Road and rail authorities fix cable brackets to tunnel linings with thousands of anchors. Crews drill the holes overhead from scaffolds, in dust, and lift the brackets by hand. Our integrators want a battery-powered driverless vehicle with a lifting arm and a drill. It finds its place, drills square to the wall, haunch or crown, and holds a bracket or tool up to the lining. Each vehicle is fitted to one customer's tunnel, so the tool face and controls must be easy to reach and adapt.

The first site is a service tunnel 3 m wide with upright walls. Its concrete floor is wet and uneven. People may walk past while the vehicle works. A bracket's last movement must be straight up, or it misses its anchors.

| Need | Target or limit |
|---|---|
| Volume | 3 a year |
| Price aim | €160,000 each, ready for site fitting |
| Size when travelling | at most 3.2 m long, 1.6 m wide, 1.9 m high |
| Mass, unloaded | at most 2,000 kg |
| Payload | 200 kg on an upward tool face: four M12 on 200 x 200 mm, two 10 mm dowels 200 mm apart |
| Straight upward approach | at least 100 mm, at any height |
| Holes | 12 mm, at least 150 mm deep |
| Where | both walls, 1.5 to 2.4 m up; crown 3.6 m above the floor |
| Dust | caught at the hole |
| Travel speed | at least 25 m/min |
| Floor | 3% slope, 10 mm unevenness |
| Running time | 6 h at a mean draw of 1.4 kW |
| Supply | 48 V battery, to suit the site's chargers |
| Safety | ISO 3691-4 for driverless trucks |

The designer's answer:

## What the tunnel asks for

Three cases size the machine: 200 kg held high on a narrow base, a hole in the crown at 3.6 m, and a wet slope. With payload I reckon on 1,950 kg. At 3% slope and 3% rolling resistance that needs 1,950 x 9.81 x 0.06 = 1.15 kN of push.

## Getting from 1.9 m to 3.6 m

A six-axis robot for 200 kg weighs about a tonne. With some 1,100 kg of chassis it breaks the mass limit, and it takes a large share of the price. A single-stage mast needs about 1,315 mm of travel and 300 of overlap. On a deck at 670 it stands at 2,285, too tall to travel.

I choose a parallelogram arm: two links of 1,660 mm, 455 apart, which keep the head level without a wrist drive. A cylinder of 370 stroke turns them through 51°, so the head rises 1,660 x sin 50.8° = 1,286 mm.

The arm alone leaves two gaps. The drill reaches 1,300 + 1,286 + 985 = 3,571 mm, short of the crown. Near the top, the last 100 mm of rise also carries the head about 110 mm along the tunnel. So the whole column stands on a vertical lift of 130 mm. It closes both gaps.

## Two cylinders of one bore

The price aim favours hydraulics over large electric screws, and both cylinders are 63/35. Head, drill, payload and half the links come to about 536 kg, or 5.3 kN. At worst, near 32°, the head rises 3.6 mm for each millimetre of stroke, so the ram pushes about 19 kN. It is rated at 21 kN, and its relief at 8 MPa allows 3,117 mm² x 8 = 25 kN.

The lift bears about 855 kg, 8.4 kN, against 12 kN rated; friction from the off-centre load on its bushes has to be added. Valves lock the oil in both.

At 10.5 MPa, where the holding valve gives way, the ram's 30 mm pin sees 32,700 / 1,404 mm² = 23 MPa in double shear and about 113 MPa in bending; such steel yields at some 340. It is hardened shaft steel in greased bronze.

The lift runs on four chromed 50 mm posts in eight bronze bushes, in two levels 272 mm apart. Each bush housing floats on its screws and is tightened with the post in it, so the welded frame needn't be bored to the posts' pitch.

## Moving sideways to a wall

The vehicle is about 2.91 m long and 1.43 m wide. From its near scanner to the far corner of the hanging drill is about 3.06 m. It can't turn round in a 3 m tunnel, which rules out two fixed driven wheels. Mecanum rollers would suffer on wet, gritty concrete. I use two steered drive wheels on the centre line, each turning 110° either way, and four casters at the corners. The vehicle then crabs.

Each 750 W motor drives a 250 mm wheel through 40:1. At 1,500 rpm that is 29 m/min. The 180 N m gives 1.44 kN per wheel.

Six rigid wheels would leave a driven one hanging over a dip. Each drive unit therefore slides 15 mm up and down on two posts, under two springs of 37 N/mm: 2 x 37 x 46 = 3.4 kN of preload. With both units right down, 2.3 kN remains on each. At a wet friction of 0.3 that alone grips with 1.38 kN, still above 1.15. Each unit's own weight adds about 1 kN on its wheel.

Steering uses a 400 W motor, a 50:1 gearbox and a pinion that walks round a fixed ring of 86 teeth: 239:1 in all and 200 N m. Scrubbing a standing tyre takes about 5.5 kN x 0.8 x 0.03 m = 132.

## Drilling square, all round the ring

The drill hangs behind the head and swings 185° either way about the vehicle's long axis. One axis thus serves both walls, haunches and crown. It clears the contact edge on the platform's end by 15 mm. With the feed out, the swing needs about 47 kg x 9.81 x 0.455 m = 210 N m. The worm drive gives 300, and a slip ring carries the supply.

The feed travels 400 mm: up to 210 to land a sprung dust cup on the lining, then 190 while the cup gives way. The hole comes out 180 deep. The extractor rides beside the spindle, so dust leaves at the hole.

## Steel for three a year

Patterns and dies can't be repaid at three vehicles a year. Structure is sawn tube and cut plate, welded: S235 for chassis and skirts, S355 for lift case, column, links and head. This asks for flat parts, square bends and weld access. Accuracy comes after welding. Both pivots of a link are line-bored in one set-up, fork plates are drilled in line in a jig, and the seats of the lift's housings are faced parallel in the frame. Hubs, carriers and housings are turned from C45.

Motors, gearboxes, bearings, tyres, casters, cylinders, power packs and controls are bought.

## Power, leads and people nearby

A 48 V, 200 Ah lithium iron phosphate battery holds 9.6 kWh, or 6.9 h at 1.4 kW. It slides out through the left flank. The electrical panel sits in a sealed cabinet behind the right skirt.

Wheel leads pass down the hollow steering bearings and twist over 650 mm of free length. Two trunks loop in a sheet trough to follow the lift. The head's leads run inside the upper link.

Two scanners at opposite corners see all four sides. They, eleven contact edges and the stop buttons open a two-channel safety circuit. By hand, lift and arm move only while one hand holds the toggle and the other an enabling button.

## Building and servicing it

The chassis is welded and painted first. Edges, scanners and lift housings go on. The drive units are built on the bench and come up from below, each on four screws. Then come casters, battery, lift pack and panel. The column is lowered in on its posts, and links, ram and head are pinned on. Hoses and the control box come last. For service, a steel prop stands in a deck socket and holds the arm at 12°. No hand is needed there while the arm comes down.

## Check against the brief

- **Size:** met. About 2,910 x 1,434 x 1,695 mm of 3,200 x 1,600 x 1,900, over scanners, hanging drill and control box.
- **Mass:** to be weighed. The budget is 1,550 kg; counting the pieces gives nearer 1,750. Both are within 2,000.
- **Payload and tool face:** the hole pattern is met; the payload isn't shown yet. The ram is at 19 of 21 kN without friction or the links' guards, and both have to be added. The face's screws lie 550 mm in from the flank, the controls 390 from the near end; fitters must try the reach. The tool face rises to 1,487 + 1,286 + 130 = 2,903 mm, so a bracket for the crown needs a stand of about 700 mm, fitted on site and taken off for travel.
- **Straight approach:** met, 130 mm for 100, if the lift starts low.
- **Hole depth:** met, 180 mm for 150. **Crown:** met, 3,701 mm for 3,600.
- **Walls:** height met; the drill's axis rises from 1,300 to 2,716, for 1,500 to 2,400. The drill sits 150 mm left of centre, so for the right wall the scanner stands only about 118 mm from the concrete. Its fields there are to be tested.
- **Speed:** met, 29 m/min for 25. With arm or drill out, the vehicle only creeps.
- **Slope:** to be tested; wet grit may grip worse than 0.3.
- **Unevenness:** met for the driven wheels, 15 mm each way. The four casters are unsprung, so the vehicle can rock on them; that is to be tested with the arm up. At a sharp 10 mm edge two casters need 5.2 x 0.48 = 2.5 kN of push, against 8.8 x 0.3 = 2.6 of grip. With 0.4 of rolling resistance that fails even on the level, so such edges need larger casters and more preload on the drive wheels.
- **Running time:** to be tested on a real duty. **Supply:** 48 V is met; whether the site's chargers suit the 58 V, 40 A socket is to be asked of the buyer.
- **Wet:** open. The battery's fuses and the dock contactor stand outside the cabinet and need covers against spray.
- **Dust:** to be tested.
- **ISO 3691-4:** missed as it stands; the rest is to be assessed. The column's foot closes flat on the deck and the links have no guards. I rely on scanners, two-hand control and pressure sensing. None of these surely keeps a second person's hand out, so before release guards must close off the foot and the links. The model doesn't have these guards yet, and their form has to be worked out. A fixed wall 130 mm high round the foot would strike the arm pack's tank, which hangs 65 mm above the deck across the foot's near edge. It would also leave a new trap of 40 mm under the lower link. As the arm rises, the gap between the links shrinks from 455 - 245 = 210 mm to 455 x cos 50.8° - 245 = 43, and their guards have to follow it. The ram's last 2 kN lift only 2 / 3.6 = 0.56 kN at the head, and friction and the links' guards must together stay within that. The scanners look out about 480 mm up, over the standard's test bodies, 200 mm thick lying and 400 high standing. Stopping takes some 90 mm at a grip of 0.3, and the low edges give 28, so scanners must sit below 200 mm.
- **Price:** not costed. The hydraulic arm, shared cylinder bore and untooled weldments serve it.

There are no stabilising legs. With the centre of mass taken at 1.3 m and casters turned inward, it tips at atan(430 / 1,300) = 18°. The drive wheels carry 8.8 of the 19.1 kN on the centre line, so the uphill casters lift sooner, at atan(430 x 10.3 / (1,300 x 19.1)) = 10°. That needs a tilt test.

design.py (build123d, millimetres) builds the pieces and their assembly, and ends with product, the parts list, where each made piece names the folder of its shop programs. Part 1 of 6:

FILE: design.py
"""Tunnel-drilling AGV: a steer-drive chassis, a hydraulic lift, and a parallelogram arm with a level platform and a swinging drill mast."""

import math

from build123d import *


# ---------------------------------------------------------------- body
WIDTH, LENGTH, CORNER = 1300, 2400, 175
DECK, DECK_T, DECK_LIP = 670, 8, 3
SKIRT_Z, SKIRT_T, SKIRT_SEAM = 100, 3, 1000
FRAME_TOP = DECK - DECK_T
SKIRT_H = FRAME_TOP - SKIRT_Z
INSIDE = WIDTH / 2 - SKIRT_T
CORNER_X, CORNER_Y = WIDTH / 2 - CORNER, LENGTH / 2 - CORNER
BEAM, TIE_TUBE, BAY_TUBE, RAM_TUBE = (100, 4), (80, 4), (50, 3), (100, 8)  # square tubes: side, wall
BEAM_Z, FRAME_UNDER = FRAME_TOP - BEAM[0] / 2, FRAME_TOP - BEAM[0]
CROSS_Y, CROSS_L = (-950, -650, 130, 650, 950), 2 * (INSIDE - BEAM[0])
VENT = 6
FLOOR, FLOOR_T, FLOOR_Y, FLOOR_GAP = 236, 6, (-405, 510), (196, 60)  # equipment bay
SILL_X, SILL_Z, HANGER_Y = INSIDE - BAY_TUBE[0] / 2, FLOOR - FLOOR_T - BAY_TUBE[0] / 2, 545
SILL_L, HANGER_L, BEARER_L = 2 * HANGER_Y + BAY_TUBE[0], FRAME_UNDER - FLOOR + FLOOR_T, 2 * (INSIDE - BAY_TUBE[0])
BEARER_Y = (-380, 125, 475)
HATCH, HATCH_Z, HATCH_LAP, HATCH_T = (940, 320), 393, 36, 2  # the battery's hatch in the left flank
END_HATCH, END_HATCH_Y = (240, 320), 820  # four more reach the drive units and the end bays
HATCH_SCREW_OUT, HATCH_SCREW_V, HATCH_STRIP = 20, (-130, 0, 130), (30, 300, 6)
LIFTING_PAD, LIFTING_THREAD = 80, 20  # under the deck, for four eye bolts DIN 580 M20
LIFTING_POINTS = [(s * (CROSS_L - LIFTING_PAD) / 2, t * (CROSS_Y[3] + (BEAM[0] + LIFTING_PAD) / 2)) for t in (-1, 1) for s in (-1, 1)]
EDGE_W, EDGE_OUT, EDGE_Z = 26, 25, (178, 660)  # upright contact edges
EDGE_X, EDGE_Y = CORNER_X - EDGE_W / 2, CORNER_Y - EDGE_W / 2
EDGE_SCREW_Z, EDGE_LEAD_Z = (260, 520), 470
BUMPER_Z, BUMPER_H, BUMPER_OUT = 162, 30, 28
BUMPER_X, BUMPER_Y, BUMPER_LEAD_X = (-300, 300), (100, 800), 330
LAMP_Z, LAMP_SIZE, LAMP_LEAD_Y = 122, (12, 18, 1980), 580
LEAD_HOLE = 9
STOP_AT, WELL, WELL_CUP, WELL_DEPTH, WELL_WALL, WELL_PITCH = (386, 511), 96, 76, 40, 4, 82
SHELF_Z, SHELF_FROM, SHELF_TO, SHELF_H, SHELF_T, SHELF_RIB = 428, 25, 238, 78, 6, (290, 20)  # rib: its reach from the corner's centre, its chamfer
STRAP_T, STRAP_ARC, STRAP_HOLES, STRAP_DROP = 6, (8, 82), (22, 68), 27  # screwed on from inside the skirt
SCANNER_R, SCANNER, SCANNER_PITCH = 287, 60, 36  # its axis stands 3 outside the upright edges, so that it sees along both sides
GUARD, GUARD_T, GUARD_HOLE = (50, 38, 26, 78), 3, 18  # guard: width, back, roof and height from the scanner's axis
GUARD_EAR, EAR_SCREW = (-24, 6, 19), (-9, 12)  # ears: from, to, height; their screws: along, up
SCANNER_LEAD, SCANNER_SOCKET = (45, 453), (12, 8)  # angle round the corner, height; diameter, length
GROMMET_HOLE, REST_LEAD_HOLE = 16, 20
JUNCTION_AT, ISOLATOR_AT, BUZZER_AT, RESET_AT, PENDANT_AT = (330, -1110), (625, 420), (-625, 500), (-625, 430), (-625, 360)
DOCK, DOCK_AT, DOCK_STRIP, DOCK_HOLES = (150, 70, 22), (585, 225), (130, 16, 4), (5, 33, 61)  # charging contacts on the right flank; holes: screw, lead, screw
DOCK_PILOT = (DOCK_HOLES[1], 22)  # the lead of its coded switch
SOCKET_AT, AERIAL_AT, REST_LEAD_AT = (300, -480), (330, 1060), (240, 770)
PANEL_HOLE = 22.5  # for 22 mm controls, IEC 60947-5-1

# ---------------------------------------------------------------- running gear, all of it
CASTER_X, CASTER_Y, CASTER_H, CASTER_WHEEL, TRAIL = 485, 950, 250, (200, 50), 55
CASTER_PLATE, CASTER_PITCH, CASTER_PAD = (175, 140, 10), (140, 105), (180, 145, 15)
CASTER_LEG_L = FRAME_UNDER - CASTER_H - CASTER_PAD[2]
DRIVE_Y, PLATE_T = 800, 20
PAD, PAD_Z, POST_PITCH, MOUNT_PITCH, SEAT_W = (770, 190), FRAME_UNDER - PLATE_T, 560, (730, 150), 50
TYRE, AXLE_Z = (250, 200, 80), 125
RACE_Z, RACE, RACE_SINK = 317, (90, 150, 210, 25), (14, 8.6)  # crossed roller bearing RU148X: bore, split, outside, width; its outer ring's counterbores
RACE_SHIM = (90.5, 132, 2)  # under the inner ring, so that the outer ring clears the turntable
TABLE_T = 19.5  # its top is ground flat after welding
TABLE_Z = RACE_Z - RACE_SHIM[2] - TABLE_T
INNER_PCD, OUTER_PCD, RACE_HOLES, INNER_ANGLES = 112, 187, 12, (60, 90, 150, 210, 270, 300)
RACE_PILOT = (76, 96, 3, 10)  # bore, flange, its thickness, length in the race
MODULE, RING_TEETH, PINION_TEETH, BACKLASH = 3, 86, 18, 0.15
PINION_R = MODULE * (RING_TEETH + PINION_TEETH) / 2
GEAR_Z, GEAR_FACE, GEAR_H, PINION_FACE, PINION_BORE, KEY = RACE_Z, 26, 46, 28, 20, (6, 22)
HANG_Z, HANG_R, TRAVEL = GEAR_Z + GEAR_H, (220, 60), 15
HANG_END = POST_PITCH / 2 + HANG_R[1]
STEER, STEER_RATIO, DRIVE_RATIO = 110, 50, 40
DOWEL, DOWEL_HOLE, DOWEL_R, DOWEL_ANGLE = (16, 55), 15.97, 200, 180 - STEER - 7  # the dowels meet 2.4 degrees past the range
SENSOR_ANGLES, SENSOR_L, SENSOR_DROP = (180 - STEER, 180, 180 + STEER), 50, 6
POST_D, POST_THREAD, POST_CAP = 50, 34, (64, 10)  # guide posts of the suspension and of the lift
POST_SEAT, POST_BUSH, WIPER_T = 60, (55, 70, 10), 5  # their bushes: seat; length, flange, its thickness; the wiper in the flange
POST_SOCKET, POST_SOCKET_PCD, POST_SOCKET_HOLE = (68, 60, 112, 14), 90, 70  # each post is pressed into one: hub, length, flange, its thickness
GUIDE, GUIDE_L, GUIDE_HOLE, GREASE_WAY = (76, 8.5), 195, 76.3, 4  # tube: outside, wall before boring
GUIDE_Z = PAD_Z - TRAVEL - POST_BUSH[2] - GUIDE_L
GREASE_Z = HANG_Z + PLATE_T / 2 - GUIDE_Z
POST_Z = GUIDE_Z - POST_BUSH[2] - TRAVEL
POST_L = PAD_Z + POST_SOCKET[1] - POST_Z
SPRING_WIRE, SPRING_D, SPRING_COILS, SPRING_FREE = 11, 104, 5, 205  # 37 N/mm: two press each wheel down with 3.4 kN
SPRING_Z = HANG_Z + PLATE_T
SPRING_FITTED = PAD_Z - SPRING_Z
LEG_X, LEG_R, LEG_BORE, LEG_PCD, GUSSET, GUSSET_Y = 56, 90, 100, 146, (55, 70, 12), 68
WHEEL_BEARING, BEARING_X, SEAL = (120, 150, 16), (-26, 14), (130, 150, 10)  # bearing 6824
HUB_RIM, HUB_PCD, OUTPUT_PCD, CAP_T, CAP_PILOT, RETAINER, RETAINER_PCD = (208, 5), 175, 50, 10, 3, (92, 128, 6), 106
RETAINER_GAP = 0.5  # the carrier ends short of its bearings, so that the retainer clamps their inner rings
BEARING_SPACER, OUTPUT_SHIM = (120.3, 128), (30, 70, 1.5)
STEER_PITCH, STEER_PILOT = 70, 50

# ---------------------------------------------------------------- lift
STROKE = 130
LIFT_X, LIFT_Y, LIFT_L = 130, (-470, -50), 540  # guide posts
LIFT_POSTS = [(s * LIFT_X, y) for y in LIFT_Y for s in (-1, 1)]
CASE_X, CASE_Y, CASE_Z, WEB_T = 200, (-540, 20), 370, 8
WEB_WINDOWS = (((-240, 270), (340, 180, 40)), ((-260, 72), (300, 90, 30)))  # to the upper and the lower grease nipples: middle, size
JACK_Y, JACK_BASE, JACK_PCD, JACK_HOLE = -110, 130, 108, 140
BORE, BARREL, ROD, PISTON = 63, 78, 35, 45  # both cylinders
HOUSING, HOUSING_Z, HOUSING_PCD, HOUSING_HOLE = (76, 126, 15), (-47, 16), 104, 82  # bush housings: body, flange, its thickness; ends from their seat
HOUSING_SEAT = (130, 1)  # spot faces under the lift plates, cut after welding so that all eight are parallel
HOUSING_NIPPLE_Z, FLOAT_HOLE = -35.5, 13.5  # the M10 screws leave each housing 1.75 to find its post
TRUNKS_AT, TRUNK_HOLE, TRUNK_LOOP_Z = ((70, -562), (-70, -562)), 50, (455, 430)  # power, signals
TROUGH_X, TROUGH_Y, TROUGH_Z, TROUGH_FLOOR, TROUGH_T = (-210, 360), (CROSS_Y[1] + BEAM[0] / 2, CASE_Y[0]), (404, 600), 26, 2  # round the trunks' loops

# ---------------------------------------------------------------- column, links and head
FOOT_X, FOOT_Y = 235, (-680, 60)
FOOT_TOP = DECK + PLATE_T
SIDE_X, SIDE_T = 195, 15
PIVOT_Y, PIVOT_Z, PIVOT_GAP, LINK, PIN_D = -565, 890, 455, 1660, 30
PIVOT_HOLES = [(0, 0), (0, PIVOT_GAP)]
BACK_Y, BACK_T, BACK_TOP, BACK_NOTCH = -640, 12, 1550, 12
BACK_WINDOWS = ((140, 735, 955), (206, 1055, 1235))  # width, from, to
COLUMN_SIDE = ((-80, FOOT_TOP - PIVOT_Z, 0), (575, FOOT_TOP - PIVOT_Z, 0), (528, -40, 100), (30, 512, 45), (-80, 512, 45))
LINK_X, LINK_T, UPPER_R, LOWER_R, BELLY = 175, 10, 55, 50, (170, 820, -155, 40)
BOSS_D, BOSS_X, BOSS_SPIGOT, BUSH_D, BUSH_L, BUSH_FLANGE = 60, (140, 190), (50, 10), 38, 45, (50, 4.5)
COVER, COVER_V, COVER_T, DIAPHRAGM_U, DIAPHRAGM_V = (70, 1590), 44, 6, 140, -185
LOOM_X, LOOM_HOLE, TILT_SENSOR_AT = (115, 66), 40, (-125, -100)  # power and signal looms
LOWER_TIE, UPPER_TIE = 950, 1200
LUG_H, LUG_R, LUG_BASE, LUG_X = 74, 35, 84, 20.5
SADDLE = (150, 70, 1)  # the link's lugs reach round its beam: width, height up the beam's walls, play
RAM_Y, RAM_U, RAM_STROKE = -480, 670, 370
RAM_FOOT = Vector(0, RAM_Y, FOOT_TOP + LUG_H)
RAM_EYE = Vector(0, PIVOT_Y + RAM_U, PIVOT_Z + PIVOT_GAP + COVER_V - RAM_TUBE[0] - LUG_H)
RAM_L = (RAM_EYE - RAM_FOOT).length
PIN_CAP, PIN_THREAD = (38, 8), 26
KEEPER, KEEPER_ANCHOR, KEEPER_PITCH, KEEPER_THREAD = (38, 8), 45, 16, 16  # width, thickness; from the pin to the screw in the fork; the two screws in the pin
PIN_FLOAT = 1  # the keeper holds the pin's right end; the cap tightens on its left end, not on the welded fork
LINK_PIN_L, RAM_PIN_L = 2 * (SIDE_X + SIDE_T) + PIN_FLOAT, 2 * (LUG_X + SIDE_T) + PIN_FLOAT
HEAD_Y, HEAD_BACK, HEAD_BACK_W, HEAD_BOTTOM, HEAD_TOP = PIVOT_Y + LINK, 63, 460, -60, 580
HEAD_SIDE = ((-1320, HEAD_TOP, 0), (-1300, 488, 100), (-215, HEAD_BOTTOM, 60), (HEAD_BACK, HEAD_BOTTOM, 0), (HEAD_BACK, HEAD_TOP, 0))
HEAD_WINDOWS = (((-800, 440), (-800, 337), (-410, 140), (-410, 440)), ((-295, 440), (-295, 80), (-80, 50), (-80, 440)))
HEAD_WINDOW = (250, 85, 300)
TOOL_FACE = Vector(0, HEAD_Y + HEAD_BACK + BACK_T, PIVOT_Z)
PLATFORM_Z, PLATFORM_W, PLATFORM_Y, PLATFORM_T, PLATFORM_R, LIP, NOSE = PIVOT_Z + HEAD_TOP, 710, (-130, 1400), 5, 6, 75, (440, -230)
LIP_EDGE_L, LIP_EDGE_DROP, LIP_SCREWS, LIP_LEAD = 680, 36, (-170, 0, 170), 100  # the contact edge on the lip
RIB, RIB_Y = (70, 48, 8), (-100, 320, 740, 1130)
TOOL_PLATE, TOOL_Y, TOOL_PITCH, TOOL_DOWEL = (530, 540, 12), 35, 200, 10
REST_Y, REST_X, REST_L, REST_PAD, REST_TAB = 705, 120, 410, (190, 50, 10), (40, 50, 30)
REST_PAD_X = 125
PROP_Y, PROP_SOCKET, PROP_SEAT = 625, (45, 140, 29, 60, 33), (60, 28, 32, 20, 50)  # outside, height, bore, its depth, its mouth
REST_TOP = PIVOT_Z - LOWER_R - REST_PAD[2]
REST_POST_L = REST_TOP - BAY_TUBE[0] - DECK

# ---------------------------------------------------------------- drill, all of it
# The mast swings about the vehicle's long axis, in the plane of the tunnel's ring: from hanging down, past either wall, to 5 degrees past the crown.
# Its sizes run across it, out from the drill plate's face, and (v) from the swivel's axis toward the bit.
SWIVEL_AT, SWING = Vector(-150, 1440, 1300), 185  # the middle of the output flange
SWIVEL_D, SWIVEL_L, SWIVEL_FLANGE, SWIVEL_PITCH = 184, 110, (210, 160, 15), (180, 120)
SWIVEL_PLATE, CHEEK_X, CHEEK_HOLE = (220, 190, 12), 55, (90, 75)  # the cheeks' hole for the leads: diameter, out from the head's back
CHEEK_L = SWIVEL_AT.Y - SWIVEL_L - SWIVEL_PLATE[2] - TOOL_FACE.Y
MAST_PCD, MAST_HUB, SLIP_RING = 100, (50, 56), (70, 40)  # the slip ring's rotor and stator: diameter, length
FEED, FEED_LEAD, CUP_TRAVEL = 400, 5, 190  # the feed first lands the cup on the lining, up to 210 away, and then drills while the cup gives way
DRILL_PLATE, DRILL_HUB, DRILL_SHOULDER, DRILL_WINDOW = (280, 750, 12), 180, 110, (70, 480)
MODULE_V, MODULE_L, MODULE_W, MODULE_PITCH, SCREW_OUT = 200, 550, 86, (102, 265), 31
SLIDER_V, SLIDER_TOP, SLIDER, SLIDER_PITCH = 280, 58, (104, 110), (86, 80)
CARRIAGE_X, CARRIAGE_V, CARRIAGE_T = (-130, 55), (225, 480), 12
CARRIAGE_TOP = SLIDER_TOP + CARRIAGE_T
CLAMP_V, CLAMP, CLAMP_PITCH, CLAMP_REACH, COLLAR = 460, (104, 30, 14), (86, 16), 66, 43  # 43 mm Euro collar
SPINDLE_OUT = CARRIAGE_TOP + CLAMP_REACH
BIT_D, BIT_TIP, DUST_CUP = 12, 765, (50, 740, 760, 775)  # cup: diameter, floor, rim, lip; pushed right back, it leaves a hole 180 deep
EXTRACTOR_X, EXTRACTOR_V, EXTRACTOR_D, EXTRACTOR_PITCH = (-130, -56), (225, 500), 106, (44, 190)
CUP_TUBE, CUP_COLLAR, CUP_GUIDE = (20, 3), (26, 12), 63  # square tube: side, corner radius; its collar: side, length; its length in the housing's nose
CUP_SPRING = (1.6, 31, 300)  # wire, outside, free length; 20 coils press the cup out with 8 to 33 N
DRILL_GUARD_OUT, DRILL_GUARD_R, DRILL_GUARD_SCREW_V, DRILL_GUARD_THREAD = 190, 30, (150, 430, 710), 11
MAST_LANES, MAST_TURN_V, LOOP_V = (72, 125), 660, 160  # the leads: across; where they turn back; their loop behind the carriage
CAMERA_AT, CAMERA = (67, 700), (44, 80, 60)  # on the plate's back
CAMERA_SCREW_X, CAMERA_SCREW_V, CAMERA_SOCKET_V = 72, (703, 730), 677  # through the plate
HEAD_BOX_AT, FAN_RELAY_AT, HEAD_LOOMS_AT = (182, 235), (20, 360), ((160, 345), (112, 345))

# ---------------------------------------------------------------- on the column and the deck
BOX, BOX_Z, BOX_T, BOX_RETURN, DOOR_D, DOOR_GAP = (325, 405, 153), 1290, 1.5, 20, 15, 2
BOX_FIXINGS = [(x, v) for x in (-125, 125) for v in (40, 235)]
DOOR_Y = BACK_Y - BOX[2] - DOOR_GAP - DOOR_D
CONTROL_V, CONTROL_PITCH, LABEL, LABEL_V = 281, 49, (38, 15, 1.5), (316, 247)
LOCK_X, LOCK_V = 120, (96, 310)
CAM, CAM_RAMP = (36, 18, 3, 8), (1.8, 20)  # reach, width, thickness, square; the ramp's height and angle
HINGE_V, HINGE_D, HINGE_L, HINGE_PIN = (50, 315), 8, 40, 5
BOX_LIP, GASKET = 16, (6, 6, 3)  # gasket: in from the door's edge, width, free thickness
TOGGLE_TAB = (3, -11, -12)  # the hole for the toggle's locating tab: diameter, place
ENABLER_AT = (95, 200)  # the enabling button in the box's left wall: out from the back, up
GLAND_AT, GLAND_D, GLAND_BORE = ((-72, 65), (-36, 65)), 25, 17  # across, out from the back
BOX_SLOT, BOX_SLOT_AT = (130, 40), (-36, 38)  # for the membrane grommet in the box's back
BOX_ENTRIES = {  # the leads through it: across, up, diameter
    "pump plus": (-90, 47, 8), "pump minus": (-90, 29, 8), "trunk signals": (-54, 47, 12), "tilt": (-54, 29, 4), "up": (-18, 47, 5), "down": (0, 47, 5), "solenoid": (-18, 29, 4),
    "ram length": (0, 29, 4), "ram pressure": (18, 29, 4), "head signals": (18, 47, 11),
}
SPACER, SHEET_T = 8, 4
PACK_AT, PACK_PITCH = Vector(-81, -735, 1020), 80
VALVE_OUT = 108
HOLDER_AT, HOLDER, HOLDER_SCREWS = Vector(126, BACK_Y, 1140), (50, 110, 40), ((15, -42), (15, 42))
HOLDER_PIPES = ((-11, -145), (14, -130))
PROP, PROP_X, PROP_Z, KNOB_PITCH = (20, 345), 184, 1008, 170
PROP_TOP = Vector(PROP_Y - PIVOT_Y, DECK + PROP_SOCKET[1] - PROP_SOCKET[3] + PROP[1] - PIVOT_Z)  # from the lower pivot, as it stands upright in its socket
PROP_BEARS = TIE_TUBE[0] / 2 + PROP_SEAT[1] - PROP_SEAT[3] + 2  # the middle of its end, under the link's axis
PROP_U = round(math.sqrt(PROP_TOP.length ** 2 - PROP_BEARS ** 2))  # the tie whose seat comes down on it
RAIL_X, RAIL_Z, RAIL_T = 158, 1245, 3
CHARGER_AT, CHARGER, MAT = Vector(265, -858, DECK), (396, 237, 116), (480, 328, 3)
CARTON_AT, CARTON = Vector(405, 165, DECK), (200, 200, 92)

# ---------------------------------------------------------------- electrics, all of them
PANEL, PANEL_AT, PANEL_FOOT, PANEL_SCREW_U = (860, 270), Vector(400, 0, FLOOR), 130, (-300, 0, 300)
PANEL_SCREW_OUT = PANEL_FOOT - 15
CABINET_X, CABINET_Y, CABINET_T = 385, 502, 2  # its back and ends; the right skirt is its front
CABINET_H = FRAME_UNDER - CABINET_T - FLOOR
LID_OPENING, LID_Z, LID_RIM, LID_T, LID_GASKET = (940, 276), 398, 22, 3, (3, 2)  # gasket: free, squeezed
LID_HOLES = [(160 * k, s * (LID_OPENING[1] + LID_RIM) / 2) for s in (-1, 1) for k in range(-3, 4)] + [(s * (LID_OPENING[0] + LID_RIM) / 2, 0) for s in (-1, 1)]
ENTRY_SLOT, ENTRY_AT, ENTRY_GRID, ENTRY_PITCH = (92, 270), (556.5, 410), (4, 9), (21, 30)  # a membrane plate in each end of the cabinet
END_ENTRIES = {"traction": (2, 6, 12), "wheel encoder": (1, 5, 6), "steering": (1, 7, 8), "steering encoder": (0, 4, 6), "scanner": (3, 5, 5), "scan data": (3, 4, 4), "junction": (3, 7, 8)}
ENTRIES = [  # the leads through the near and the far plate: column, row, diameter
    END_ENTRIES | {"trunk power": (0, 8, 17), "trunk signals": (0, 7, 12), "pilot": (3, 8, 4)},
    END_ENTRIES | {"plus": (1, 8, 10), "rest": (2, 8, 6), "aerial": (3, 6, 4), "minus": (3, 2, 10), "battery data": (2, 2, 5), "pump plus": (0, 1, 8), "pump minus": (1, 1, 8),
                   "up": (3, 1, 5), "down": (2, 1, 5), "solenoid": (1, 2, 5), "lift pressure": (0, 2, 4), "lift height": (0, 3, 4), "dock coil": (2, 3, 4), "dock pilot": (2, 0, 4)},
]
BATTERY_RAIL, BATTERY_GUIDE, RAIL_FROM, RAIL_SCREW_U, RAIL_SINK = (900, 40, 10), (880, 25, 6), -590, (40, 450, 860), (12, 4)
BATTERY_AT, BATTERY, BATTERY_PITCH, BATTERY_FOOT = Vector(-30, 300, FLOOR + BATTERY_RAIL[2]), (620, 320, 270), (650, 240), (680, 280, 4)
HOOK, HOOK_PITCH = (20, 30, 28, 10), 160  # reach over the battery's foot, base, height, thickness
BASE_PACK_AT, FUSE_AT, CHARGE_FUSE_AT, DOCK_CONTACTOR_AT = Vector(-450, -170, FLOOR), (-565, 50), (-565, -90), (-270, 27.5)
BOARD, BOARD_PITCH, STANDOFF = (110, 80, 1.6), (100, 70), 8
TERMINALS = {"supply": (-30, 30), "signals": (15, 30), "up": (-30, -30), "down": (0, -30), "pump": (30, -30)}
DIN_L, DIN_PITCH = 276, 250
UNITS = {  # width, height, depth, columns and rows of plugs
    "Servo drive": (45, 152, 95, 1, 7), "Computer": (150, 100, 55, 3, 2), "Contactor": (80, 60, 70, 3, 2), "Precharge unit": (70, 40, 45, 3, 1), "Bus block": (200, 60, 45, 8, 2),
    "Fuse": (40, 100, 40, 1, 2), "Charge fuse": (40, 100, 40, 1, 3), "Control fuse": (30, 70, 35, 1, 2), "Junction box": (200, 60, 35, 8, 2), "Head box": (70, 110, 40, 2, 4), "Tilt sensor": (40, 40, 25, 1, 1),
    "PLC": (120, 100, 75, 5, 3), "Safety relay": (90, 100, 95, 4, 4), "Terminal block": (50, 105, 50, 2, 6), "Converter": (55, 110, 95, 1, 3),
    "Box terminals": (140, 70, 50, 5, 2), "Remote unit": (110, 90, 70, 4, 3), "Dock contactor": (70, 70, 60, 2, 2), "Fan relay": (66, 40, 30, 3, 1),
}
TAB, PLUG = 9, 6
PANEL_UNITS = {"Servo drive": [(u, 181) for u in (-390, -330, 330, 390)], "Computer": [(-215, 72)], "Bus block": [(-25, 65)], "Contactor": [(220, 65), (130, 65)], "Precharge unit": [(360, 48)],
               "Control fuse": [(285, 65)], "Converter": [(40, 190)]}
PANEL_DIN, PANEL_BOARD = (-150, 205), (190, 205)
PANEL_CLIPPED = {"PLC": -223, "Safety relay": -115, "Terminal block": -42}
BOX_DIN, BOX_BOARD, BOX_PLATE = (0, 335), (60, 160), (280, 364)
BOX_CLIPPED = {"Box terminals": -60, "Remote unit": 75}

UP, DOWN, RIGHT, LEFT, FAR, NEAR = (0, 0, 1), (0, 0, -1), (1, 0, 0), (-1, 0, 0), (0, 1, 0), (0, -1, 0)
STANDING = (Align.CENTER, Align.CENTER, Align.MIN)
CUT = Mode.SUBTRACT
PITCH = {3: 0.5, 4: 0.7, 5: 0.8, 6: 1, 8: 1.25, 10: 1.5, 12: 1.75, 16: 2, 20: 2.5}
CLEAR = {3: 3.4, 4: 4.5, 5: 5.5, 6: 6.6, 8: 9, 10: 11, 12: 13.5, 16: 17.5, 20: 22}
PLAY = 0.06  # running fits, taken off the shaft
POST_PLAY = 0.1  # posts and pins that run in two bushes
PRESS, SMALL_PRESS = 0.08, 0.06  # in seats of 60 and over, and under 60
CLOSING = 0.05  # a bush's bore is turned larger by what pressing closes it
LEAD_IN = 0.4  # at the mouths of bores


# ================================================================ drawing aids
def facing(at, way=UP, across=None):
    """A place at a point, with its z along way."""
    across = across or (FAR if abs(Vector(way).normalized().X) > 0.999 else RIGHT if abs(Vector(way).X) < 1e-9 else Vector(UP).cross(Vector(way)))
    return Plane(origin=at, x_dir=across, z_dir=way).location


def grid(across, along, at=(0, 0)):
    return [(at[0] + i * across / 2, at[1] + j * along / 2) for j in (-1, 1) for i in (-1, 1)]


def polar(radius, angle):
    return radius * math.cos(math.radians(angle)), radius * math.sin(math.radians(angle))


def circle_of(pcd, count, start=0):
    return [polar(pcd / 2, start + 360 * k / count) for k in range(count)]


def block(x, y, z, mode=Mode.ADD, r=0):
    """A box between limits; r rounds its upright edges."""
    with BuildSketch(Plane.XY.offset(z[0])) as plan:
        with Locations((sum(x) / 2, sum(y) / 2)):
            RectangleRounded(x[1] - x[0], y[1] - y[0], r) if r else Rectangle(x[1] - x[0], y[1] - y[0])
    extrude(plan.sketch, amount=z[1] - z[0], mode=mode)


def span(size):
    return -size / 2, size / 2


def rod(d, length, at=(0, 0, 0), way=UP, mode=Mode.ADD):
    with Locations(facing(at, way)):
        Cylinder(d / 2, length, align=STANDING, mode=mode)


def hexagon(flats, length, at=(0, 0, 0), way=UP, mode=Mode.ADD):
    with BuildSketch(Plane(facing(at, way))) as plan:
        RegularPolygon(flats / 2, 6, major_radius=False)
    extrude(plan.sketch, amount=length, mode=mode)


def holes(d, points):
    with Locations(*points):
        Circle(d / 2, mode=CUT)


def lead_in(d, points, z, way):
    """Chamfers the mouths of bores that go from height z along way."""
    with Locations(*[facing((x, y, z), way) for x, y in points]):
        Cone(d / 2 + LEAD_IN, d / 2 - LEAD_IN, 2 * LEAD_IN, align=STANDING, mode=CUT)


def blind_thread(d, depth, at, way):
    """A tapped hole with its deeper core hole and the drill's point."""
    core, deep = round(d - PITCH[d], 1), depth + 3 * PITCH[d]
    rod(d, depth, at, way, CUT)
    rod(core, deep, at, way, CUT)
    with Locations(facing(Vector(at) + Vector(way) * deep, way)):
        Cone(core / 2, 0, core / 2 / math.tan(math.radians(59)), align=STANDING, mode=CUT)


def rounded(corners, radius=0):
    """An outline through (x, y) or (x, y, corner radius)."""
    with BuildSketch() as shape:
        Polygon(*[c[:2] for c in corners], align=None)
        for c in corners:
            if r := c[2] if len(c) > 2 else radius:
                fillet(shape.vertices().sort_by_distance((*c[:2], 0))[0], r)
    return shape.sketch if shape.face().normal_at().Z > 0 else Sketch([-shape.face()])


def wrapped(*circles):
    """The outline drawn tight round circles (x, y, radius), taken anticlockwise."""
    runs = []
    for a, b in zip(circles, circles[1:] + circles[:1]):
        step = Vector(b[0] - a[0], b[1] - a[1])
        side = math.degrees(math.atan2(step.Y, step.X) - math.acos((a[2] - b[2]) / step.length))
        runs.append((side, Vector(a[:2]) + Vector(polar(a[2], side)), Vector(b[:2]) + Vector(polar(b[2], side))))
    with BuildSketch() as shape:
        with BuildLine():
            for (side, start, end), (following, onward, _), c in zip(runs, runs[1:] + runs[:1], circles[1:] + circles[:1]):
                Line(start, end)
                if c[2]:
                    ThreePointArc(end, Vector(c[:2]) + Vector(polar(c[2], side + (following - side) % 360 / 2)), onward)
        make_face()
    return shape.sketch


def turn(section, mode=Mode.ADD):
    """Revolves a half section of (diameter, z) about z."""
    with BuildSketch(Plane.XZ) as half:
        Polygon(*[(d / 2, z) for d, z in section], align=None)
    revolve(half.sketch, Axis.Z, mode=mode)


def broken(section, size=0.5):
    """A half section with its outside corners chamfered."""
    points, out = [Vector(d / 2, z) for d, z in section], []
    for a, p, b in zip(points[-1:] + points, points, points[1:] + points[:1]):
        if p.X and (p - a).normalized().cross((b - p).normalized()).Z > 0.9:
            out += [p + (a - p).normalized() * size, p + (b - p).normalized() * size]
        else:
            out.append(p)
    return [(round(2 * p.X, 3), round(p.Y, 3)) for p in out]


def folded(path, thickness, radius, plane=Plane.XY):
    """The section of a sheet bent square along its outside line, turning left, with this inside radius."""
    points = [Vector(p) for p in path]
    inward = [Vector(UP).cross((b - a).normalized()) * thickness for a, b in zip(points, points[1:])]
    inner = [points[0] + inward[0], *(p + a + b for p, a, b in zip(points[1:], inward, inward[1:])), points[-1] + inward[-1]]
    with BuildSketch(plane) as section:
        with BuildLine():
            FilletPolyline(*points, radius=radius + thickness)
            FilletPolyline(*inner, radius=radius)
            Line(points[0], inner[0])
            Line(points[-1], inner[-1])
        make_face()
    return section.sketch


def teeth(count):
    """An involute spur gear's outline, 20 degrees, with a tooth on +x."""
    pitch = MODULE * count / 2
    base, tip, root = pitch * math.cos(math.radians(20)), pitch + MODULE, pitch - 1.25 * MODULE
    involute = lambda r: math.tan(math.acos(min(base / r, 1))) - math.acos(min(base / r, 1))
    half = lambda r: math.degrees((math.pi * MODULE / 2 - BACKLASH) / (2 * pitch) + involute(pitch) - involute(r))
    radii = [max(base, root) + (tip - max(base, root)) * k / 4 for k in range(5)]
    with BuildSketch() as outline:
        with BuildLine():
            for k in range(count):
                mid, step = 360 * k / count, 360 / count
                for s in (-1, 1):
                    Spline(*[polar(r, mid + s * half(r)) for r in radii])
                    if base > root:
                        Line(polar(root, mid + s * half(root)), polar(base, mid + s * half(base)))
                ThreePointArc(polar(tip, mid - half(tip)), polar(tip, mid), polar(tip, mid + half(tip)))
                ThreePointArc(polar(root, mid + half(root)), polar(root, mid + step / 2), polar(root, mid + step - half(root)))
        make_face()
    return outline.sketch


def round_corner(angle, radius=CORNER):
    """A point on the near right corner, at this angle from the end face, and the way out there."""
    out = Vector(*polar(1, angle - 90))
    return Vector(CORNER_X, -CORNER_Y) + out * radius, out


def unit_holes(name, at=(0, 0)):
    return [(at[0], at[1] + s * (UNITS[name][1] / 2 + TAB / 2 + 1)) for s in (-1, 1)]


def unit_plugs(name):
    width, height, _, columns, rows = UNITS[name]
    return [(width * ((i + 0.5) / columns - 0.5), height * ((j + 0.5) / rows - 0.5)) for j in range(rows) for i in range(columns)]


def panel_holes(din, board, units=None):
    """The M4 and the M3 threads of a mounting panel."""
    return [h for name, spots in (units or {}).items() for spot in spots for h in unit_holes(name, spot)] + [(din[0] + u, din[1]) for u in span(DIN_PITCH)], grid(*BOARD_PITCH, board)


def square_tube(size, length, vent=False):
    side, wall = size
    with BuildPart() as tube:
        with BuildSketch():
            RectangleRounded(side, side, 2 * wall)
            RectangleRounded(side - 2 * wall, side - 2 * wall, wall, mode=CUT)
        extrude(amount=length / 2, both=True)
        if vent:
            rod(VENT, 2 * wall, (0, -side / 2, 0), FAR, CUT)
    return tube.part


def turned(section):
    with BuildPart() as piece:
        turn(section)
    return piece.part


def ring(bore, outside, width):
    with BuildPart() as piece:
        with BuildSketch():
            Circle(outside / 2)
            Circle(bore / 2, mode=CUT)
        extrude(amount=width)
    return piece.part


# ================================================================ chassis
def make_side_beam():
    return square_tube(BEAM, 2 * SKIRT_SEAM)


def make_cross_beam():
    return square_tube(BEAM, CROSS_L, vent=True)


def make_caster_leg():
    return square_tube(BEAM, CASTER_LEG_L, vent=True)


def make_hanger():
    return square_tube(BAY_TUBE, HANGER_L, vent=True)


def make_sill():
    return square_tube(BAY_TUBE, SILL_L)


def make_bearer():
    return square_tube(BAY_TUBE, BEARER_L, vent=True)


def make_rest_post():
    return square_tube(BAY_TUBE, REST_POST_L, vent=True)


def make_rest_beam():
    return square_tube(BAY_TUBE, REST_L)


def make_rest_pad():
    with BuildPart() as pad:
        with BuildSketch():
            RectangleRounded(*REST_PAD[:2], 5)
        extrude(amount=REST_PAD[2])
    return pad.part


PROP_DRAIN_Z = PROP_SOCKET[1] - PROP_SOCKET[3] + VENT / 2 + 1


def prop_cup(size):
    outside, height, bore, depth, mouth = size
    return turned([(0, 0), (outside, 0), (outside, height), (mouth, height), (bore, height - (mouth - bore) / 2), (bore, height - depth), (0, height - depth)])


def make_prop_socket():
    """On the deck, over a cross beam. The safety prop stands in it by itself, within a degree of upright"""
    with BuildPart() as socket:
        add(prop_cup(PROP_SOCKET))
        rod(VENT, PROP_SOCKET[0] / 2, (0, 0, PROP_DRAIN_Z), NEAR, CUT)
    return socket.part


def make_prop_seat():
    """Under the lower link. Its funnel finds the prop's end as the arm comes down"""
    return prop_cup(PROP_SEAT)


def make_lifting_pad():
    """Welded into the corner between a side beam and a cross beam."""
    with BuildPart() as pad:
        with BuildSketch():
            RectangleRounded(LIFTING_PAD, LIFTING_PAD, 10)
            Circle(LIFTING_THREAD / 2, mode=CUT)
        extrude(amount=PLATE_T)
    return pad.part


def make_rest_tab():
    """Carries the switch that sees the lower link come down."""
    width, length, out = REST_TAB
    with BuildPart() as tab:
        with BuildSketch():
            add(rounded([(-width / 2, 0), (width / 2, 0), (width / 2, length, 10), (-width / 2, length, 10)]))
            holes(12, [(0, out)])
        extrude(amount=FLOOR_T)
    return tab.part


def make_junction_plate():
    with BuildPart() as plate:
        with BuildSketch():
            RectangleRounded(90, 130, 8)
            holes(4, unit_holes("Junction box"))
        extrude(amount=FLOOR_T)
    return plate.part


def make_caster_pad():
    with BuildPart() as pad:
        with BuildSketch():
            RectangleRounded(*CASTER_PAD[:2], 12)
            holes(12, grid(*CASTER_PITCH))
        extrude(amount=CASTER_PAD[2])
    return pad.part


def make_drive_seat():
    """Lies between two cross beams, flush with their undersides."""
    with BuildPart() as seat:
        with BuildSketch():
            Rectangle(SEAT_W, CROSS_Y[1] - CROSS_Y[0] - BEAM[0])
            holes(12, [(0, y) for y in span(MOUNT_PITCH[1])])
        extrude(amount=PLATE_T)
    return seat.part


def make_hatch_strip():
    with BuildPart() as strip:
        with BuildSketch():
            RectangleRounded(*HATCH_STRIP[:2], 4)
            holes(5, [(0, v) for v in HATCH_SCREW_V])
        extrude(amount=HATCH_STRIP[2])
    return strip.part


def make_battery_hook():
    """Origin on the floor at the edge of the battery's foot, which slides in under it."""
    reach, base, height, thickness = HOOK
    gap = BATTERY_RAIL[2] + BATTERY_FOOT[2] + 1
    with BuildPart() as hook:
        with BuildSketch():
            add(rounded([(0, 0), (base, 0), (base, height, 8), (-reach, height, 3), (-reach, gap + 3), (8 - reach, gap), (0, gap)]))
        extrude(amount=thickness)
    return hook.part


def make_battery_rail():
    """The battery slides on two of these to the hatch, and out onto a lifting table. Origin at the hatch's end."""
    length, width, thickness = BATTERY_RAIL
    with BuildPart() as rail:
        with BuildSketch():
            RectangleRounded(length, width, 5, align=(Align.MIN, Align.CENTER))
            holes(CLEAR[5], [(u, 0) for u in RAIL_SCREW_U])
            holes(CLEAR[6], [(BATTERY_THREADS[0][0] - RAIL_FROM, 0)])
        extrude(amount=thickness)
        for u in RAIL_SCREW_U:
            rod(*RAIL_SINK, (u, 0, thickness), DOWN, CUT)
    return rail.part


def make_battery_guide():
    length, height, thickness = BATTERY_GUIDE
    with BuildPart() as guide:
        with BuildSketch():
            add(rounded([(0, 0), (length, 0), (length, height, 10), (0, height, 10)]))
        extrude(amount=thickness)
    return guide.part


HOUSING_SCREWS = circle_of(HOUSING_PCD, 3)
HOUSING_TURNS = [-90 if y == LIFT_Y[0] else 90 for _, y in LIFT_POSTS]  # each nipple points along the lift case, at the webs' windows
HOUSING_THREADS = [(x + u, y + v) for (x, y), angle in zip(LIFT_POSTS, HOUSING_TURNS) for u, v in circle_of(HOUSING_PCD, 3, angle)]


def make_lift_top_plate():
    near, far = CROSS_Y[1] + BEAM[0] / 2, CROSS_Y[2] - BEAM[0] / 2
    with BuildPart() as plate:
        with BuildSketch():
            with Locations((0, (near + far) / 2)):
                Rectangle(2 * CASE_X + 40, far - near)
            holes(HOUSING_HOLE, LIFT_POSTS)
            holes(10, HOUSING_THREADS)
            holes(JACK_HOLE, [(0, JACK_Y)])
            holes(TRUNK_HOLE, TRUNKS_AT)
            with Locations((0, -320)):
                RectangleRounded(240, 160, 40, mode=CUT)
        extrude(amount=PLATE_T)
        for x, y in LIFT_POSTS:
            rod(*HOUSING_SEAT, (x, y, 0), UP, CUT)
    return plate.part


def make_lift_low_plate():
    with BuildPart() as plate:
        with BuildSketch():
            with Locations((0, sum(CASE_Y) / 2)):
                Rectangle(2 * CASE_X, CASE_Y[1] - CASE_Y[0])
            holes(HOUSING_HOLE, LIFT_POSTS)
            holes(10, HOUSING_THREADS)
            holes(CLEAR[12], [(x, JACK_Y + y) for x, y in circle_of(JACK_PCD, 4, 45)])
            with Locations((0, -330)):
                RectangleRounded(240, 140, 40, mode=CUT)
        extrude(amount=PLATE_T)
        for x, y in LIFT_POSTS:
            rod(*HOUSING_SEAT, (x, y, 0), UP, CUT)
    return plate.part


def make_lift_web():
    top = FRAME_TOP - PLATE_T - FLOOR
    with BuildPart() as web:
        with BuildSketch():
            add(rounded([(CASE_Y[0], 0, 20), (CASE_Y[1], 0), (CASE_Y[1], top), (CASE_Y[0], top)]))
            for middle, size in WEB_WINDOWS:
                with Locations(middle):
                    RectangleRounded(*size, mode=CUT)
        extrude(amount=WEB_T)
    return web.part


def make_trunk_trough():
    """Two face each other, with a slit for dirt between their floors. The trunks' loops rise and fall inside, away from the steering unit. Origin under the middle of its wall."""
    with BuildPart() as trough:
        extrude(folded([(0, TROUGH_Z[1] - TROUGH_Z[0]), (0, 0), (TROUGH_FLOOR, 0)], TROUGH_T, TROUGH_T, Plane.YZ), amount=(TROUGH_X[1] - TROUGH_X[0]) / 2, both=True)
    return trough.part


BATTERY_THREADS = [(BATTERY_AT.X - BATTERY_PITCH[0] / 2, BATTERY_AT.Y + y) for y in span(BATTERY_PITCH[1])]
RAIL_THREADS = [(RAIL_FROM + u, y) for _, y in BATTERY_THREADS for u in RAIL_SCREW_U]
PANEL_THREADS = [(PANEL_AT.X + PANEL_SCREW_OUT, PANEL_AT.Y + u) for u in PANEL_SCREW_U]


def make_bay_floor():
    """On the right it reaches over the sill to the skirt, as the cabinet's floor."""
    x, (near, far), (gap, back), step = BEARER_L / 2, FLOOR_Y, FLOOR_GAP, CABINET_X - 10
    with BuildPart() as floor:
        with BuildSketch():
            add(rounded([(-x, near), (-gap, near), (-gap, back, 20), (gap, back, 20), (gap, near), (step, near, 20), (step, -far), (INSIDE, -far), (INSIDE, far), (-x, far)]))
            holes(6, BATTERY_THREADS + PANEL_THREADS)
            holes(5, RAIL_THREADS)
            holes(CLEAR[10], [(BASE_PACK_AT.X + x, BASE_PACK_AT.Y) for x in span(PACK_PITCH)])
            holes(4, unit_holes("Fuse", FUSE_AT) + unit_holes("Charge fuse", CHARGE_FUSE_AT) + unit_holes("Dock contactor", DOCK_CONTACTOR_AT))
            with Locations((BATTERY_AT.X - 100, BATTERY_AT.Y)):
                RectangleRounded(760, 170, 40, mode=CUT)
        extrude(amount=FLOOR_T)
    return floor.part


def make_cabinet_wall():
    """Origin on the bay floor, in the vehicle's middle. Seal-welded to floor, roof and skirt."""
    with BuildPart() as wall:
        extrude(folded([(INSIDE, CABINET_Y), (CABINET_X, CABINET_Y), (CABINET_X, -CABINET_Y), (INSIDE, -CABINET_Y)], CABINET_T, CABINET_T), amount=CABINET_H, dir=UP)
        with BuildSketch(Plane.XZ):
            with Locations((ENTRY_AT[0], ENTRY_AT[1] - FLOOR)):
                RectangleRounded(*ENTRY_SLOT, 8)
        extrude(amount=CABINET_Y, both=True, mode=CUT)
    return wall.part


def make_cabinet_roof():
    with BuildPart() as roof:
        with BuildSketch():
            add(rounded([(CABINET_X, -CABINET_Y, 2 * CABINET_T), (INSIDE, -CABINET_Y), (INSIDE, CABINET_Y), (CABINET_X, CABINET_Y, 2 * CABINET_T)]))
        extrude(amount=CABINET_T)
    return roof.part


def lid_shape(thickness, hole, opening=True):
    with BuildPart() as piece:
        with BuildSketch():
            RectangleRounded(*(size + 2 * LID_RIM for size in LID_OPENING), 10)
            holes(hole, LID_HOLES)
            if opening:
                RectangleRounded(*LID_OPENING, 6, mode=CUT)
        extrude(amount=thickness)
    return piece.part


def make_cabinet_frame():
    return lid_shape(FLOOR_T, 5)


def make_lid_gasket():
    """Drawn free: the lid squeezes it by a third."""
    return lid_shape(LID_GASKET[0], CLEAR[5])


def make_cabinet_lid():
    return lid_shape(LID_T, CLEAR[5], opening=False)


def deck_half(way):
    x, y, r = WIDTH / 2 + DECK_LIP, way * (LENGTH / 2 + DECK_LIP), CORNER + DECK_LIP
    return rounded([(-x, 0), (x, 0), (x, y, r), (-x, y, r)])


def make_near_deck():
    # The deck is two plates with a ground butt weld, as the laser's table is 1250 wide
    with BuildPart() as deck:
        with BuildSketch():
            add(deck_half(-1))
            holes(POST_BUSH[1] + 8, LIFT_POSTS)
            holes(CLEAR[LIFTING_THREAD], LIFTING_POINTS[:2])
            holes(JACK_HOLE, [(0, JACK_Y)])
            holes(TRUNK_HOLE, TRUNKS_AT)
            holes(PANEL_HOLE, [SOCKET_AT])
        extrude(amount=DECK_T)
    return deck.part


def make_far_deck():
    with BuildPart() as deck:
        with BuildSketch():
            add(deck_half(1))
            holes(PANEL_HOLE, [AERIAL_AT])
            holes(CLEAR[LIFTING_THREAD], LIFTING_POINTS[2:])
            holes(REST_LEAD_HOLE, [REST_LEAD_AT])
        extrude(amount=DECK_T)
    return deck.part


END_HOLES = ([(CLEAR[5], s * EDGE_X, z) for s in (-1, 1) for z in EDGE_SCREW_Z] + [(LEAD_HOLE, s * EDGE_X, EDGE_LEAD_Z) for s in (-1, 1)]
             + [(CLEAR[5], x, BUMPER_Z) for x in BUMPER_X] + [(LEAD_HOLE, BUMPER_LEAD_X, BUMPER_Z)])
END_THREADS = grid(WELL_PITCH, WELL_PITCH, STOP_AT)
FLANK_HOLES = [(CLEAR[5], z) for z in EDGE_SCREW_Z] + [(LEAD_HOLE, EDGE_LEAD_Z)]
CORNER_HOLES = [(CLEAR[6], a, SHELF_Z - STRAP_DROP) for a in STRAP_HOLES] + [(GROMMET_HOLE, *SCANNER_LEAD)]
WELL_HOLE = (WELL_CUP + 1, WELL_CUP + 1, 9)


def make_end_skirt():
    """Origin on the floor, under the middle of the outer face."""
    x, y = WIDTH / 2, LENGTH / 2 - SKIRT_SEAM
    with BuildPart() as skirt:
        extrude(folded([(-x, y), (-x, 0), (x, 0), (x, y)], SKIRT_T, CORNER - SKIRT_T, Plane.XY.offset(SKIRT_Z)), amount=SKIRT_H, dir=UP)
        with BuildSketch(Plane.XZ):
            with Locations(STOP_AT):
                RectangleRounded(*WELL_HOLE)
            for d, u, z in END_HOLES + [(3, *p) for p in END_THREADS]:
                with Locations((u, z)):
                    Circle(d / 2)
        extrude(amount=-SKIRT_T, mode=CUT)
        for d, z in FLANK_HOLES:
            rod(d, WIDTH, (-x, LENGTH / 2 - EDGE_Y, z), RIGHT, CUT)
        for d, angle, z in CORNER_HOLES:
            point, out = round_corner(angle, CORNER - 2 * SKIRT_T)
            rod(d, 3 * SKIRT_T, point + Vector(0, LENGTH / 2, z), out, CUT)
    return skirt.part


def hatch_holes(size, y=0, z=0):
    return [(y + s * (size[0] / 2 + HATCH_SCREW_OUT), z + v) for s in (-1, 1) for v in HATCH_SCREW_V]

def side_skirt(opening, z, round_holes):
    """round_holes: {diameter: points}, besides those of the end hatches and the low edges."""
    with BuildPart() as skirt:
        with BuildSketch():
            with Locations((0, SKIRT_Z + SKIRT_H / 2)):
                Rectangle(2 * SKIRT_SEAM, SKIRT_H)
            with Locations((0, z)):
                RectangleRounded(*opening, 6, mode=CUT)
            for s in (-1, 1):
                with Locations((s * END_HATCH_Y, HATCH_Z)):
                    RectangleRounded(*END_HATCH, 6, mode=CUT)
                holes(CLEAR[5], hatch_holes(END_HATCH, s * END_HATCH_Y, HATCH_Z) + [(s * y, BUMPER_Z) for y in BUMPER_Y])
            for d, points in round_holes.items():
                holes(d, points)
        extrude(amount=SKIRT_T)
    return skirt.part


def make_right_skirt():
    dock = [(DOCK_AT[0] + u, DOCK_AT[1]) for u in DOCK_HOLES]
    leads = [(-LAMP_LEAD_Y, LAMP_Z), (DOCK_AT[0] + DOCK_PILOT[0], DOCK_AT[1] + DOCK_PILOT[1])]
    return side_skirt(LID_OPENING, LID_Z, {CLEAR[5]: [(u, LID_Z + v) for u, v in LID_HOLES] + dock[::2], LEAD_HOLE: leads, GROMMET_HOLE: dock[1:2]})


def make_left_skirt():
    return side_skirt(HATCH, HATCH_Z, {CLEAR[5]: hatch_holes(HATCH, 0, HATCH_Z), LEAD_HOLE: [(LAMP_LEAD_Y, LAMP_Z)], PANEL_HOLE: [ISOLATOR_AT, BUZZER_AT, RESET_AT, PENDANT_AT]})


def hatch(size, vents=()):
    with BuildPart() as cover:
        with BuildSketch():
            RectangleRounded(size[0] + 2 * HATCH_LAP, size[1] + HATCH_LAP, 15)
            holes(CLEAR[5], hatch_holes(size))
            for u in vents:
                with Locations((u, 0)):
                    with GridLocations(1, 18, 1, 9):
                        SlotOverall(140, 5, mode=CUT)
        extrude(amount=HATCH_T)
    return cover.part


def make_hatch():
    return hatch(HATCH, vents=(-300, 300))


def make_end_hatch():
    return hatch(END_HATCH)


def make_stop_well():
    """Origin in the middle of the face that lies on the skirt, z outward."""
    with BuildPart() as well:
        block(span(WELL), span(WELL), (0, 4), r=6)
        block(span(WELL_CUP), span(WELL_CUP), (-WELL_DEPTH, 0), r=9)
        block(span(WELL_CUP - 2 * WELL_WALL), span(WELL_CUP - 2 * WELL_WALL), (WELL_WALL - WELL_DEPTH, 4), CUT, r=6)
        chamfer(well.faces().sort_by(Axis.Z)[-1].edges(), 1.5)
        rod(PANEL_HOLE, WELL_WALL, (0, 0, -WELL_DEPTH), UP, CUT)
        for x, y in grid(WELL_PITCH, WELL_PITCH):
            rod(CLEAR[3], 4, (x, y, 0), UP, CUT)
    return well.part


SCANNER_SOCKET_Z = SCANNER_LEAD[1] - SHELF_Z  # over the shelf
SHELF_HOLES = [tuple(Vector(polar(SCANNER_R, -45)) + Vector(polar(s, 45)))[:2] for s in span(SCANNER_PITCH)]


def make_scanner_shelf():
    """Origin under the shelf, at the centre of the body's corner."""
    with BuildPart() as shelf:
        with BuildSketch():
            add(rounded([(SHELF_FROM, -SHELF_TO, 3), (SHELF_TO, -SHELF_TO, 10), (SHELF_TO, -SHELF_FROM, 3), (SHELF_FROM, -SHELF_FROM)]))
            Circle(CORNER + 1, mode=CUT)
            holes(CLEAR[5], SHELF_HOLES)
        extrude(amount=SHELF_T)
    return shelf.part


def make_shelf_rib():
    """Stands out from the strap, under the scanner. Origin at the centre of the body's corner, level with the shelf's top."""
    root, (reach, corner) = CORNER + STRAP_T, SHELF_RIB
    with BuildPart() as rib:
        with BuildSketch():
            Polygon((root, -SHELF_H), (reach - corner, -SHELF_H), (reach, corner - SHELF_H), (reach, -SHELF_T), (root, -SHELF_T), align=None)
        extrude(amount=SHELF_T)
    return rib.part


def make_shelf_strap():
    with BuildPart() as strap:
        with BuildSketch(Plane(origin=(0, 0, 0), x_dir=polar(1, STRAP_ARC[0] - 90), z_dir=polar(1, STRAP_ARC[0] - 180))):
            with Locations((CORNER, -SHELF_H)):
                Rectangle(STRAP_T, SHELF_H - SHELF_T, align=Align.MIN)
        revolve(axis=Axis.Z, revolution_arc=STRAP_ARC[1] - STRAP_ARC[0])
        for angle in STRAP_HOLES:
            rod(6, 3 * STRAP_T, (*polar(CORNER - STRAP_T, angle - 90), -STRAP_DROP), (*polar(1, angle - 90), 0), CUT)
    return strap.part


def make_scanner_guard():
    """Origin under the scanner's axis; the scanner looks along +x."""
    (width, back, roof, height), (start, end, ear), side = GUARD, GUARD_EAR, SCANNER / 2 + GUARD_T
    with BuildPart() as guard:
        extrude(folded([(roof - back, height), (-back, height), (-back, 0), (SCANNER / 2, 0)], GUARD_T, GUARD_T, Plane.XZ), amount=width / 2, both=True)
        extrude(folded([(-side, ear), (-side, 0), (side, 0), (side, ear)], GUARD_T, GUARD_T, Plane.YZ.offset(start)), amount=end - start, dir=RIGHT)
        for y in span(SCANNER_PITCH):
            rod(CLEAR[5], GUARD_T, (0, y, 0), UP, CUT)
        rod(CLEAR[3], 2 * side, (EAR_SCREW[0], -side, EAR_SCREW[1]), FAR, CUT)
        rod(GUARD_HOLE, GUARD_T, (-back, 0, SCANNER_SOCKET_Z), RIGHT, CUT)
    return guard.part


# ================================================================ steer-drive unit
POSTS = [(x, 0) for x in span(POST_PITCH)]
POST_SOCKET_SCREWS = circle_of(POST_SOCKET_PCD, 4, 45)
RING_SCREWS, OUTER_SCREWS, RACE_SCREWS = circle_of(OUTER_PCD, RACE_HOLES // 2, 30), circle_of(OUTER_PCD, RACE_HOLES // 2), [polar(INNER_PCD / 2, a) for a in INNER_ANGLES]
PILOT_SECTION = broken([(RACE_PILOT[0], -RACE_PILOT[2]), (RACE_PILOT[1], -RACE_PILOT[2]), (RACE_PILOT[1], 0), (RACE[0] + PRESS, 0), (RACE[0] + PRESS, TABLE_T - 2), (RACE[0] - PLAY, TABLE_T - 1),
                        (RACE[0] - PLAY, TABLE_T + RACE_PILOT[3]), (RACE_PILOT[0], TABLE_T + RACE_PILOT[3])], 0.8)
RING_TIP, RING_SEAT = MODULE * (RING_TEETH + 2), RACE_Z + RACE[3] - GEAR_Z
RING_SECTION = [(RACE[2] + 2, 0), (RING_TIP, 0), (RING_TIP, GEAR_FACE), (232, GEAR_FACE), (232, GEAR_H - 1), (230, GEAR_H), (162, GEAR_H), (160, GEAR_H - 1), (160, RING_SEAT), (RACE[2], RING_SEAT), (RACE[2], 1)]
PINION_TIP = MODULE * (PINION_TEETH + 2)
PINION_SECTION = [(PINION_BORE + 1, 0), (PINION_TIP, 0), (PINION_TIP, PINION_FACE), (PINION_BORE + 1, PINION_FACE), (PINION_BORE, PINION_FACE - 0.5), (PINION_BORE, 0.5)]
KEYWAY = PINION_BORE / 2 + 2.8  # DIN 6885
SEAT_END, CARRIER_END, HALF_TYRE = BEARING_X[1] + WHEEL_BEARING[2], BEARING_X[0] + RETAINER_GAP, TYRE[2] / 2
CARRIER_SEAT = WHEEL_BEARING[0] - 0.02  # g6: the inner rings stand still under the load, and slide on
CARRIER_SECTION = broken([(92, CARRIER_END), (CARRIER_SEAT, CARRIER_END), (CARRIER_SEAT, SEAT_END), (SEAL[0], SEAT_END), (SEAL[0], HALF_TYRE + 2), (170, HALF_TYRE + 2), (170, LEG_X), (LEG_BORE - PLAY, LEG_X), (LEG_BORE - PLAY, LEG_X + 6), (92, LEG_X + 6)], 0.8)
HUB_SEAT, TYRE_SEAT, RIM_END = WHEEL_BEARING[1] - 0.01, TYRE[1] + 0.09, HALF_TYRE + HUB_RIM[1]  # the tyre closes the seat by 0.02 more, which C3 bearings bear
SPACER_L = BEARING_X[1] - BEARING_X[0] - WHEEL_BEARING[2]
SPACER_SECTION = broken([(BEARING_SPACER[0], 0), (BEARING_SPACER[1], 0), (BEARING_SPACER[1], SPACER_L), (BEARING_SPACER[0], SPACER_L)])
HUB_SECTION = broken([(HUB_SEAT, -HALF_TYRE), (TYRE_SEAT, -HALF_TYRE), (TYRE_SEAT, HALF_TYRE), (HUB_RIM[0], HALF_TYRE), (HUB_RIM[0], RIM_END), (174, RIM_END), (174, HALF_TYRE), (HUB_SEAT, HALF_TYRE),
                      (HUB_SEAT, BEARING_X[1]), (143, BEARING_X[1]), (143, BEARING_X[0] + WHEEL_BEARING[2]), (HUB_SEAT, BEARING_X[0] + WHEEL_BEARING[2])], 1)
WHEEL_CAP_SECTION = broken([(0, 0), (HUB_RIM[0], 0), (HUB_RIM[0], CAP_T), (HUB_SEAT - PLAY, CAP_T), (HUB_SEAT - PLAY, CAP_T + CAP_PILOT), (0, CAP_T + CAP_PILOT)], 0.8)
PIN_CAP_SECTION = [(CLEAR[12], 0), *broken([(0, 0), (PIN_CAP[0], 0), PIN_CAP, (0, PIN_CAP[1])], 0.8)[1:-1], (CLEAR[12], PIN_CAP[1])]


def make_drive_pad():
    """Carries the two posts; the whole unit comes out of the chassis by its four screws."""
    with BuildPart() as pad:
        with BuildSketch():
            RectangleRounded(*PAD, 20)
            RectangleRounded(340, 90, 40, mode=CUT)
            holes(POST_SOCKET_HOLE, POSTS)
            holes(12, [(x + u, y + v) for x, y in POSTS for u, v in POST_SOCKET_SCREWS])
            holes(CLEAR[12], grid(*MOUNT_PITCH))
        extrude(amount=PLATE_T)
    return pad.part


def make_post_cap():
    return ring(CLEAR[16], *POST_CAP)


def make_guide_tube():
    """Welded from below, so that the spring sits flat; a nipple in the plate's end fills the room between its bushes with grease."""
    with BuildPart() as tube:
        add(ring(POST_SEAT, GUIDE[0], GUIDE_L))
        for z, way in ((0, UP), (GUIDE_L, DOWN)):
            lead_in(POST_SEAT, [(0, 0)], z, way)
        rod(GREASE_WAY, GUIDE[0], (0, 0, GREASE_Z), RIGHT, CUT)
    return tube.part


def make_spring():
    return ring(SPRING_D - 2 * SPRING_WIRE, SPRING_D, SPRING_FITTED)


def make_suspension_plate():
    middle, end = HANG_R
    with BuildPart() as plate:
        with BuildSketch():
            add(wrapped((*POSTS[1], end), (0, 0, middle), (*POSTS[0], end), (0, 0, middle)))
            Circle(70, mode=CUT)
            holes(GUIDE_HOLE, POSTS)
            holes(CLEAR[8], RING_SCREWS)
            holes(DOWEL_HOLE, [polar(DOWEL_R, s * DOWEL_ANGLE) for s in (-1, 1)])
            holes(12, [polar(PINION_R, a) for a in SENSOR_ANGLES])
        extrude(amount=PLATE_T)
        lead_in(GUIDE_HOLE, POSTS, PLATE_T, DOWN)
        for s in (-1, 1):
            rod(6, 8, (s * HANG_END, 0, PLATE_T / 2), (-s, 0, 0), CUT)
            rod(5, end, (s * HANG_END, 0, PLATE_T / 2), (-s, 0, 0), CUT)
    return plate.part
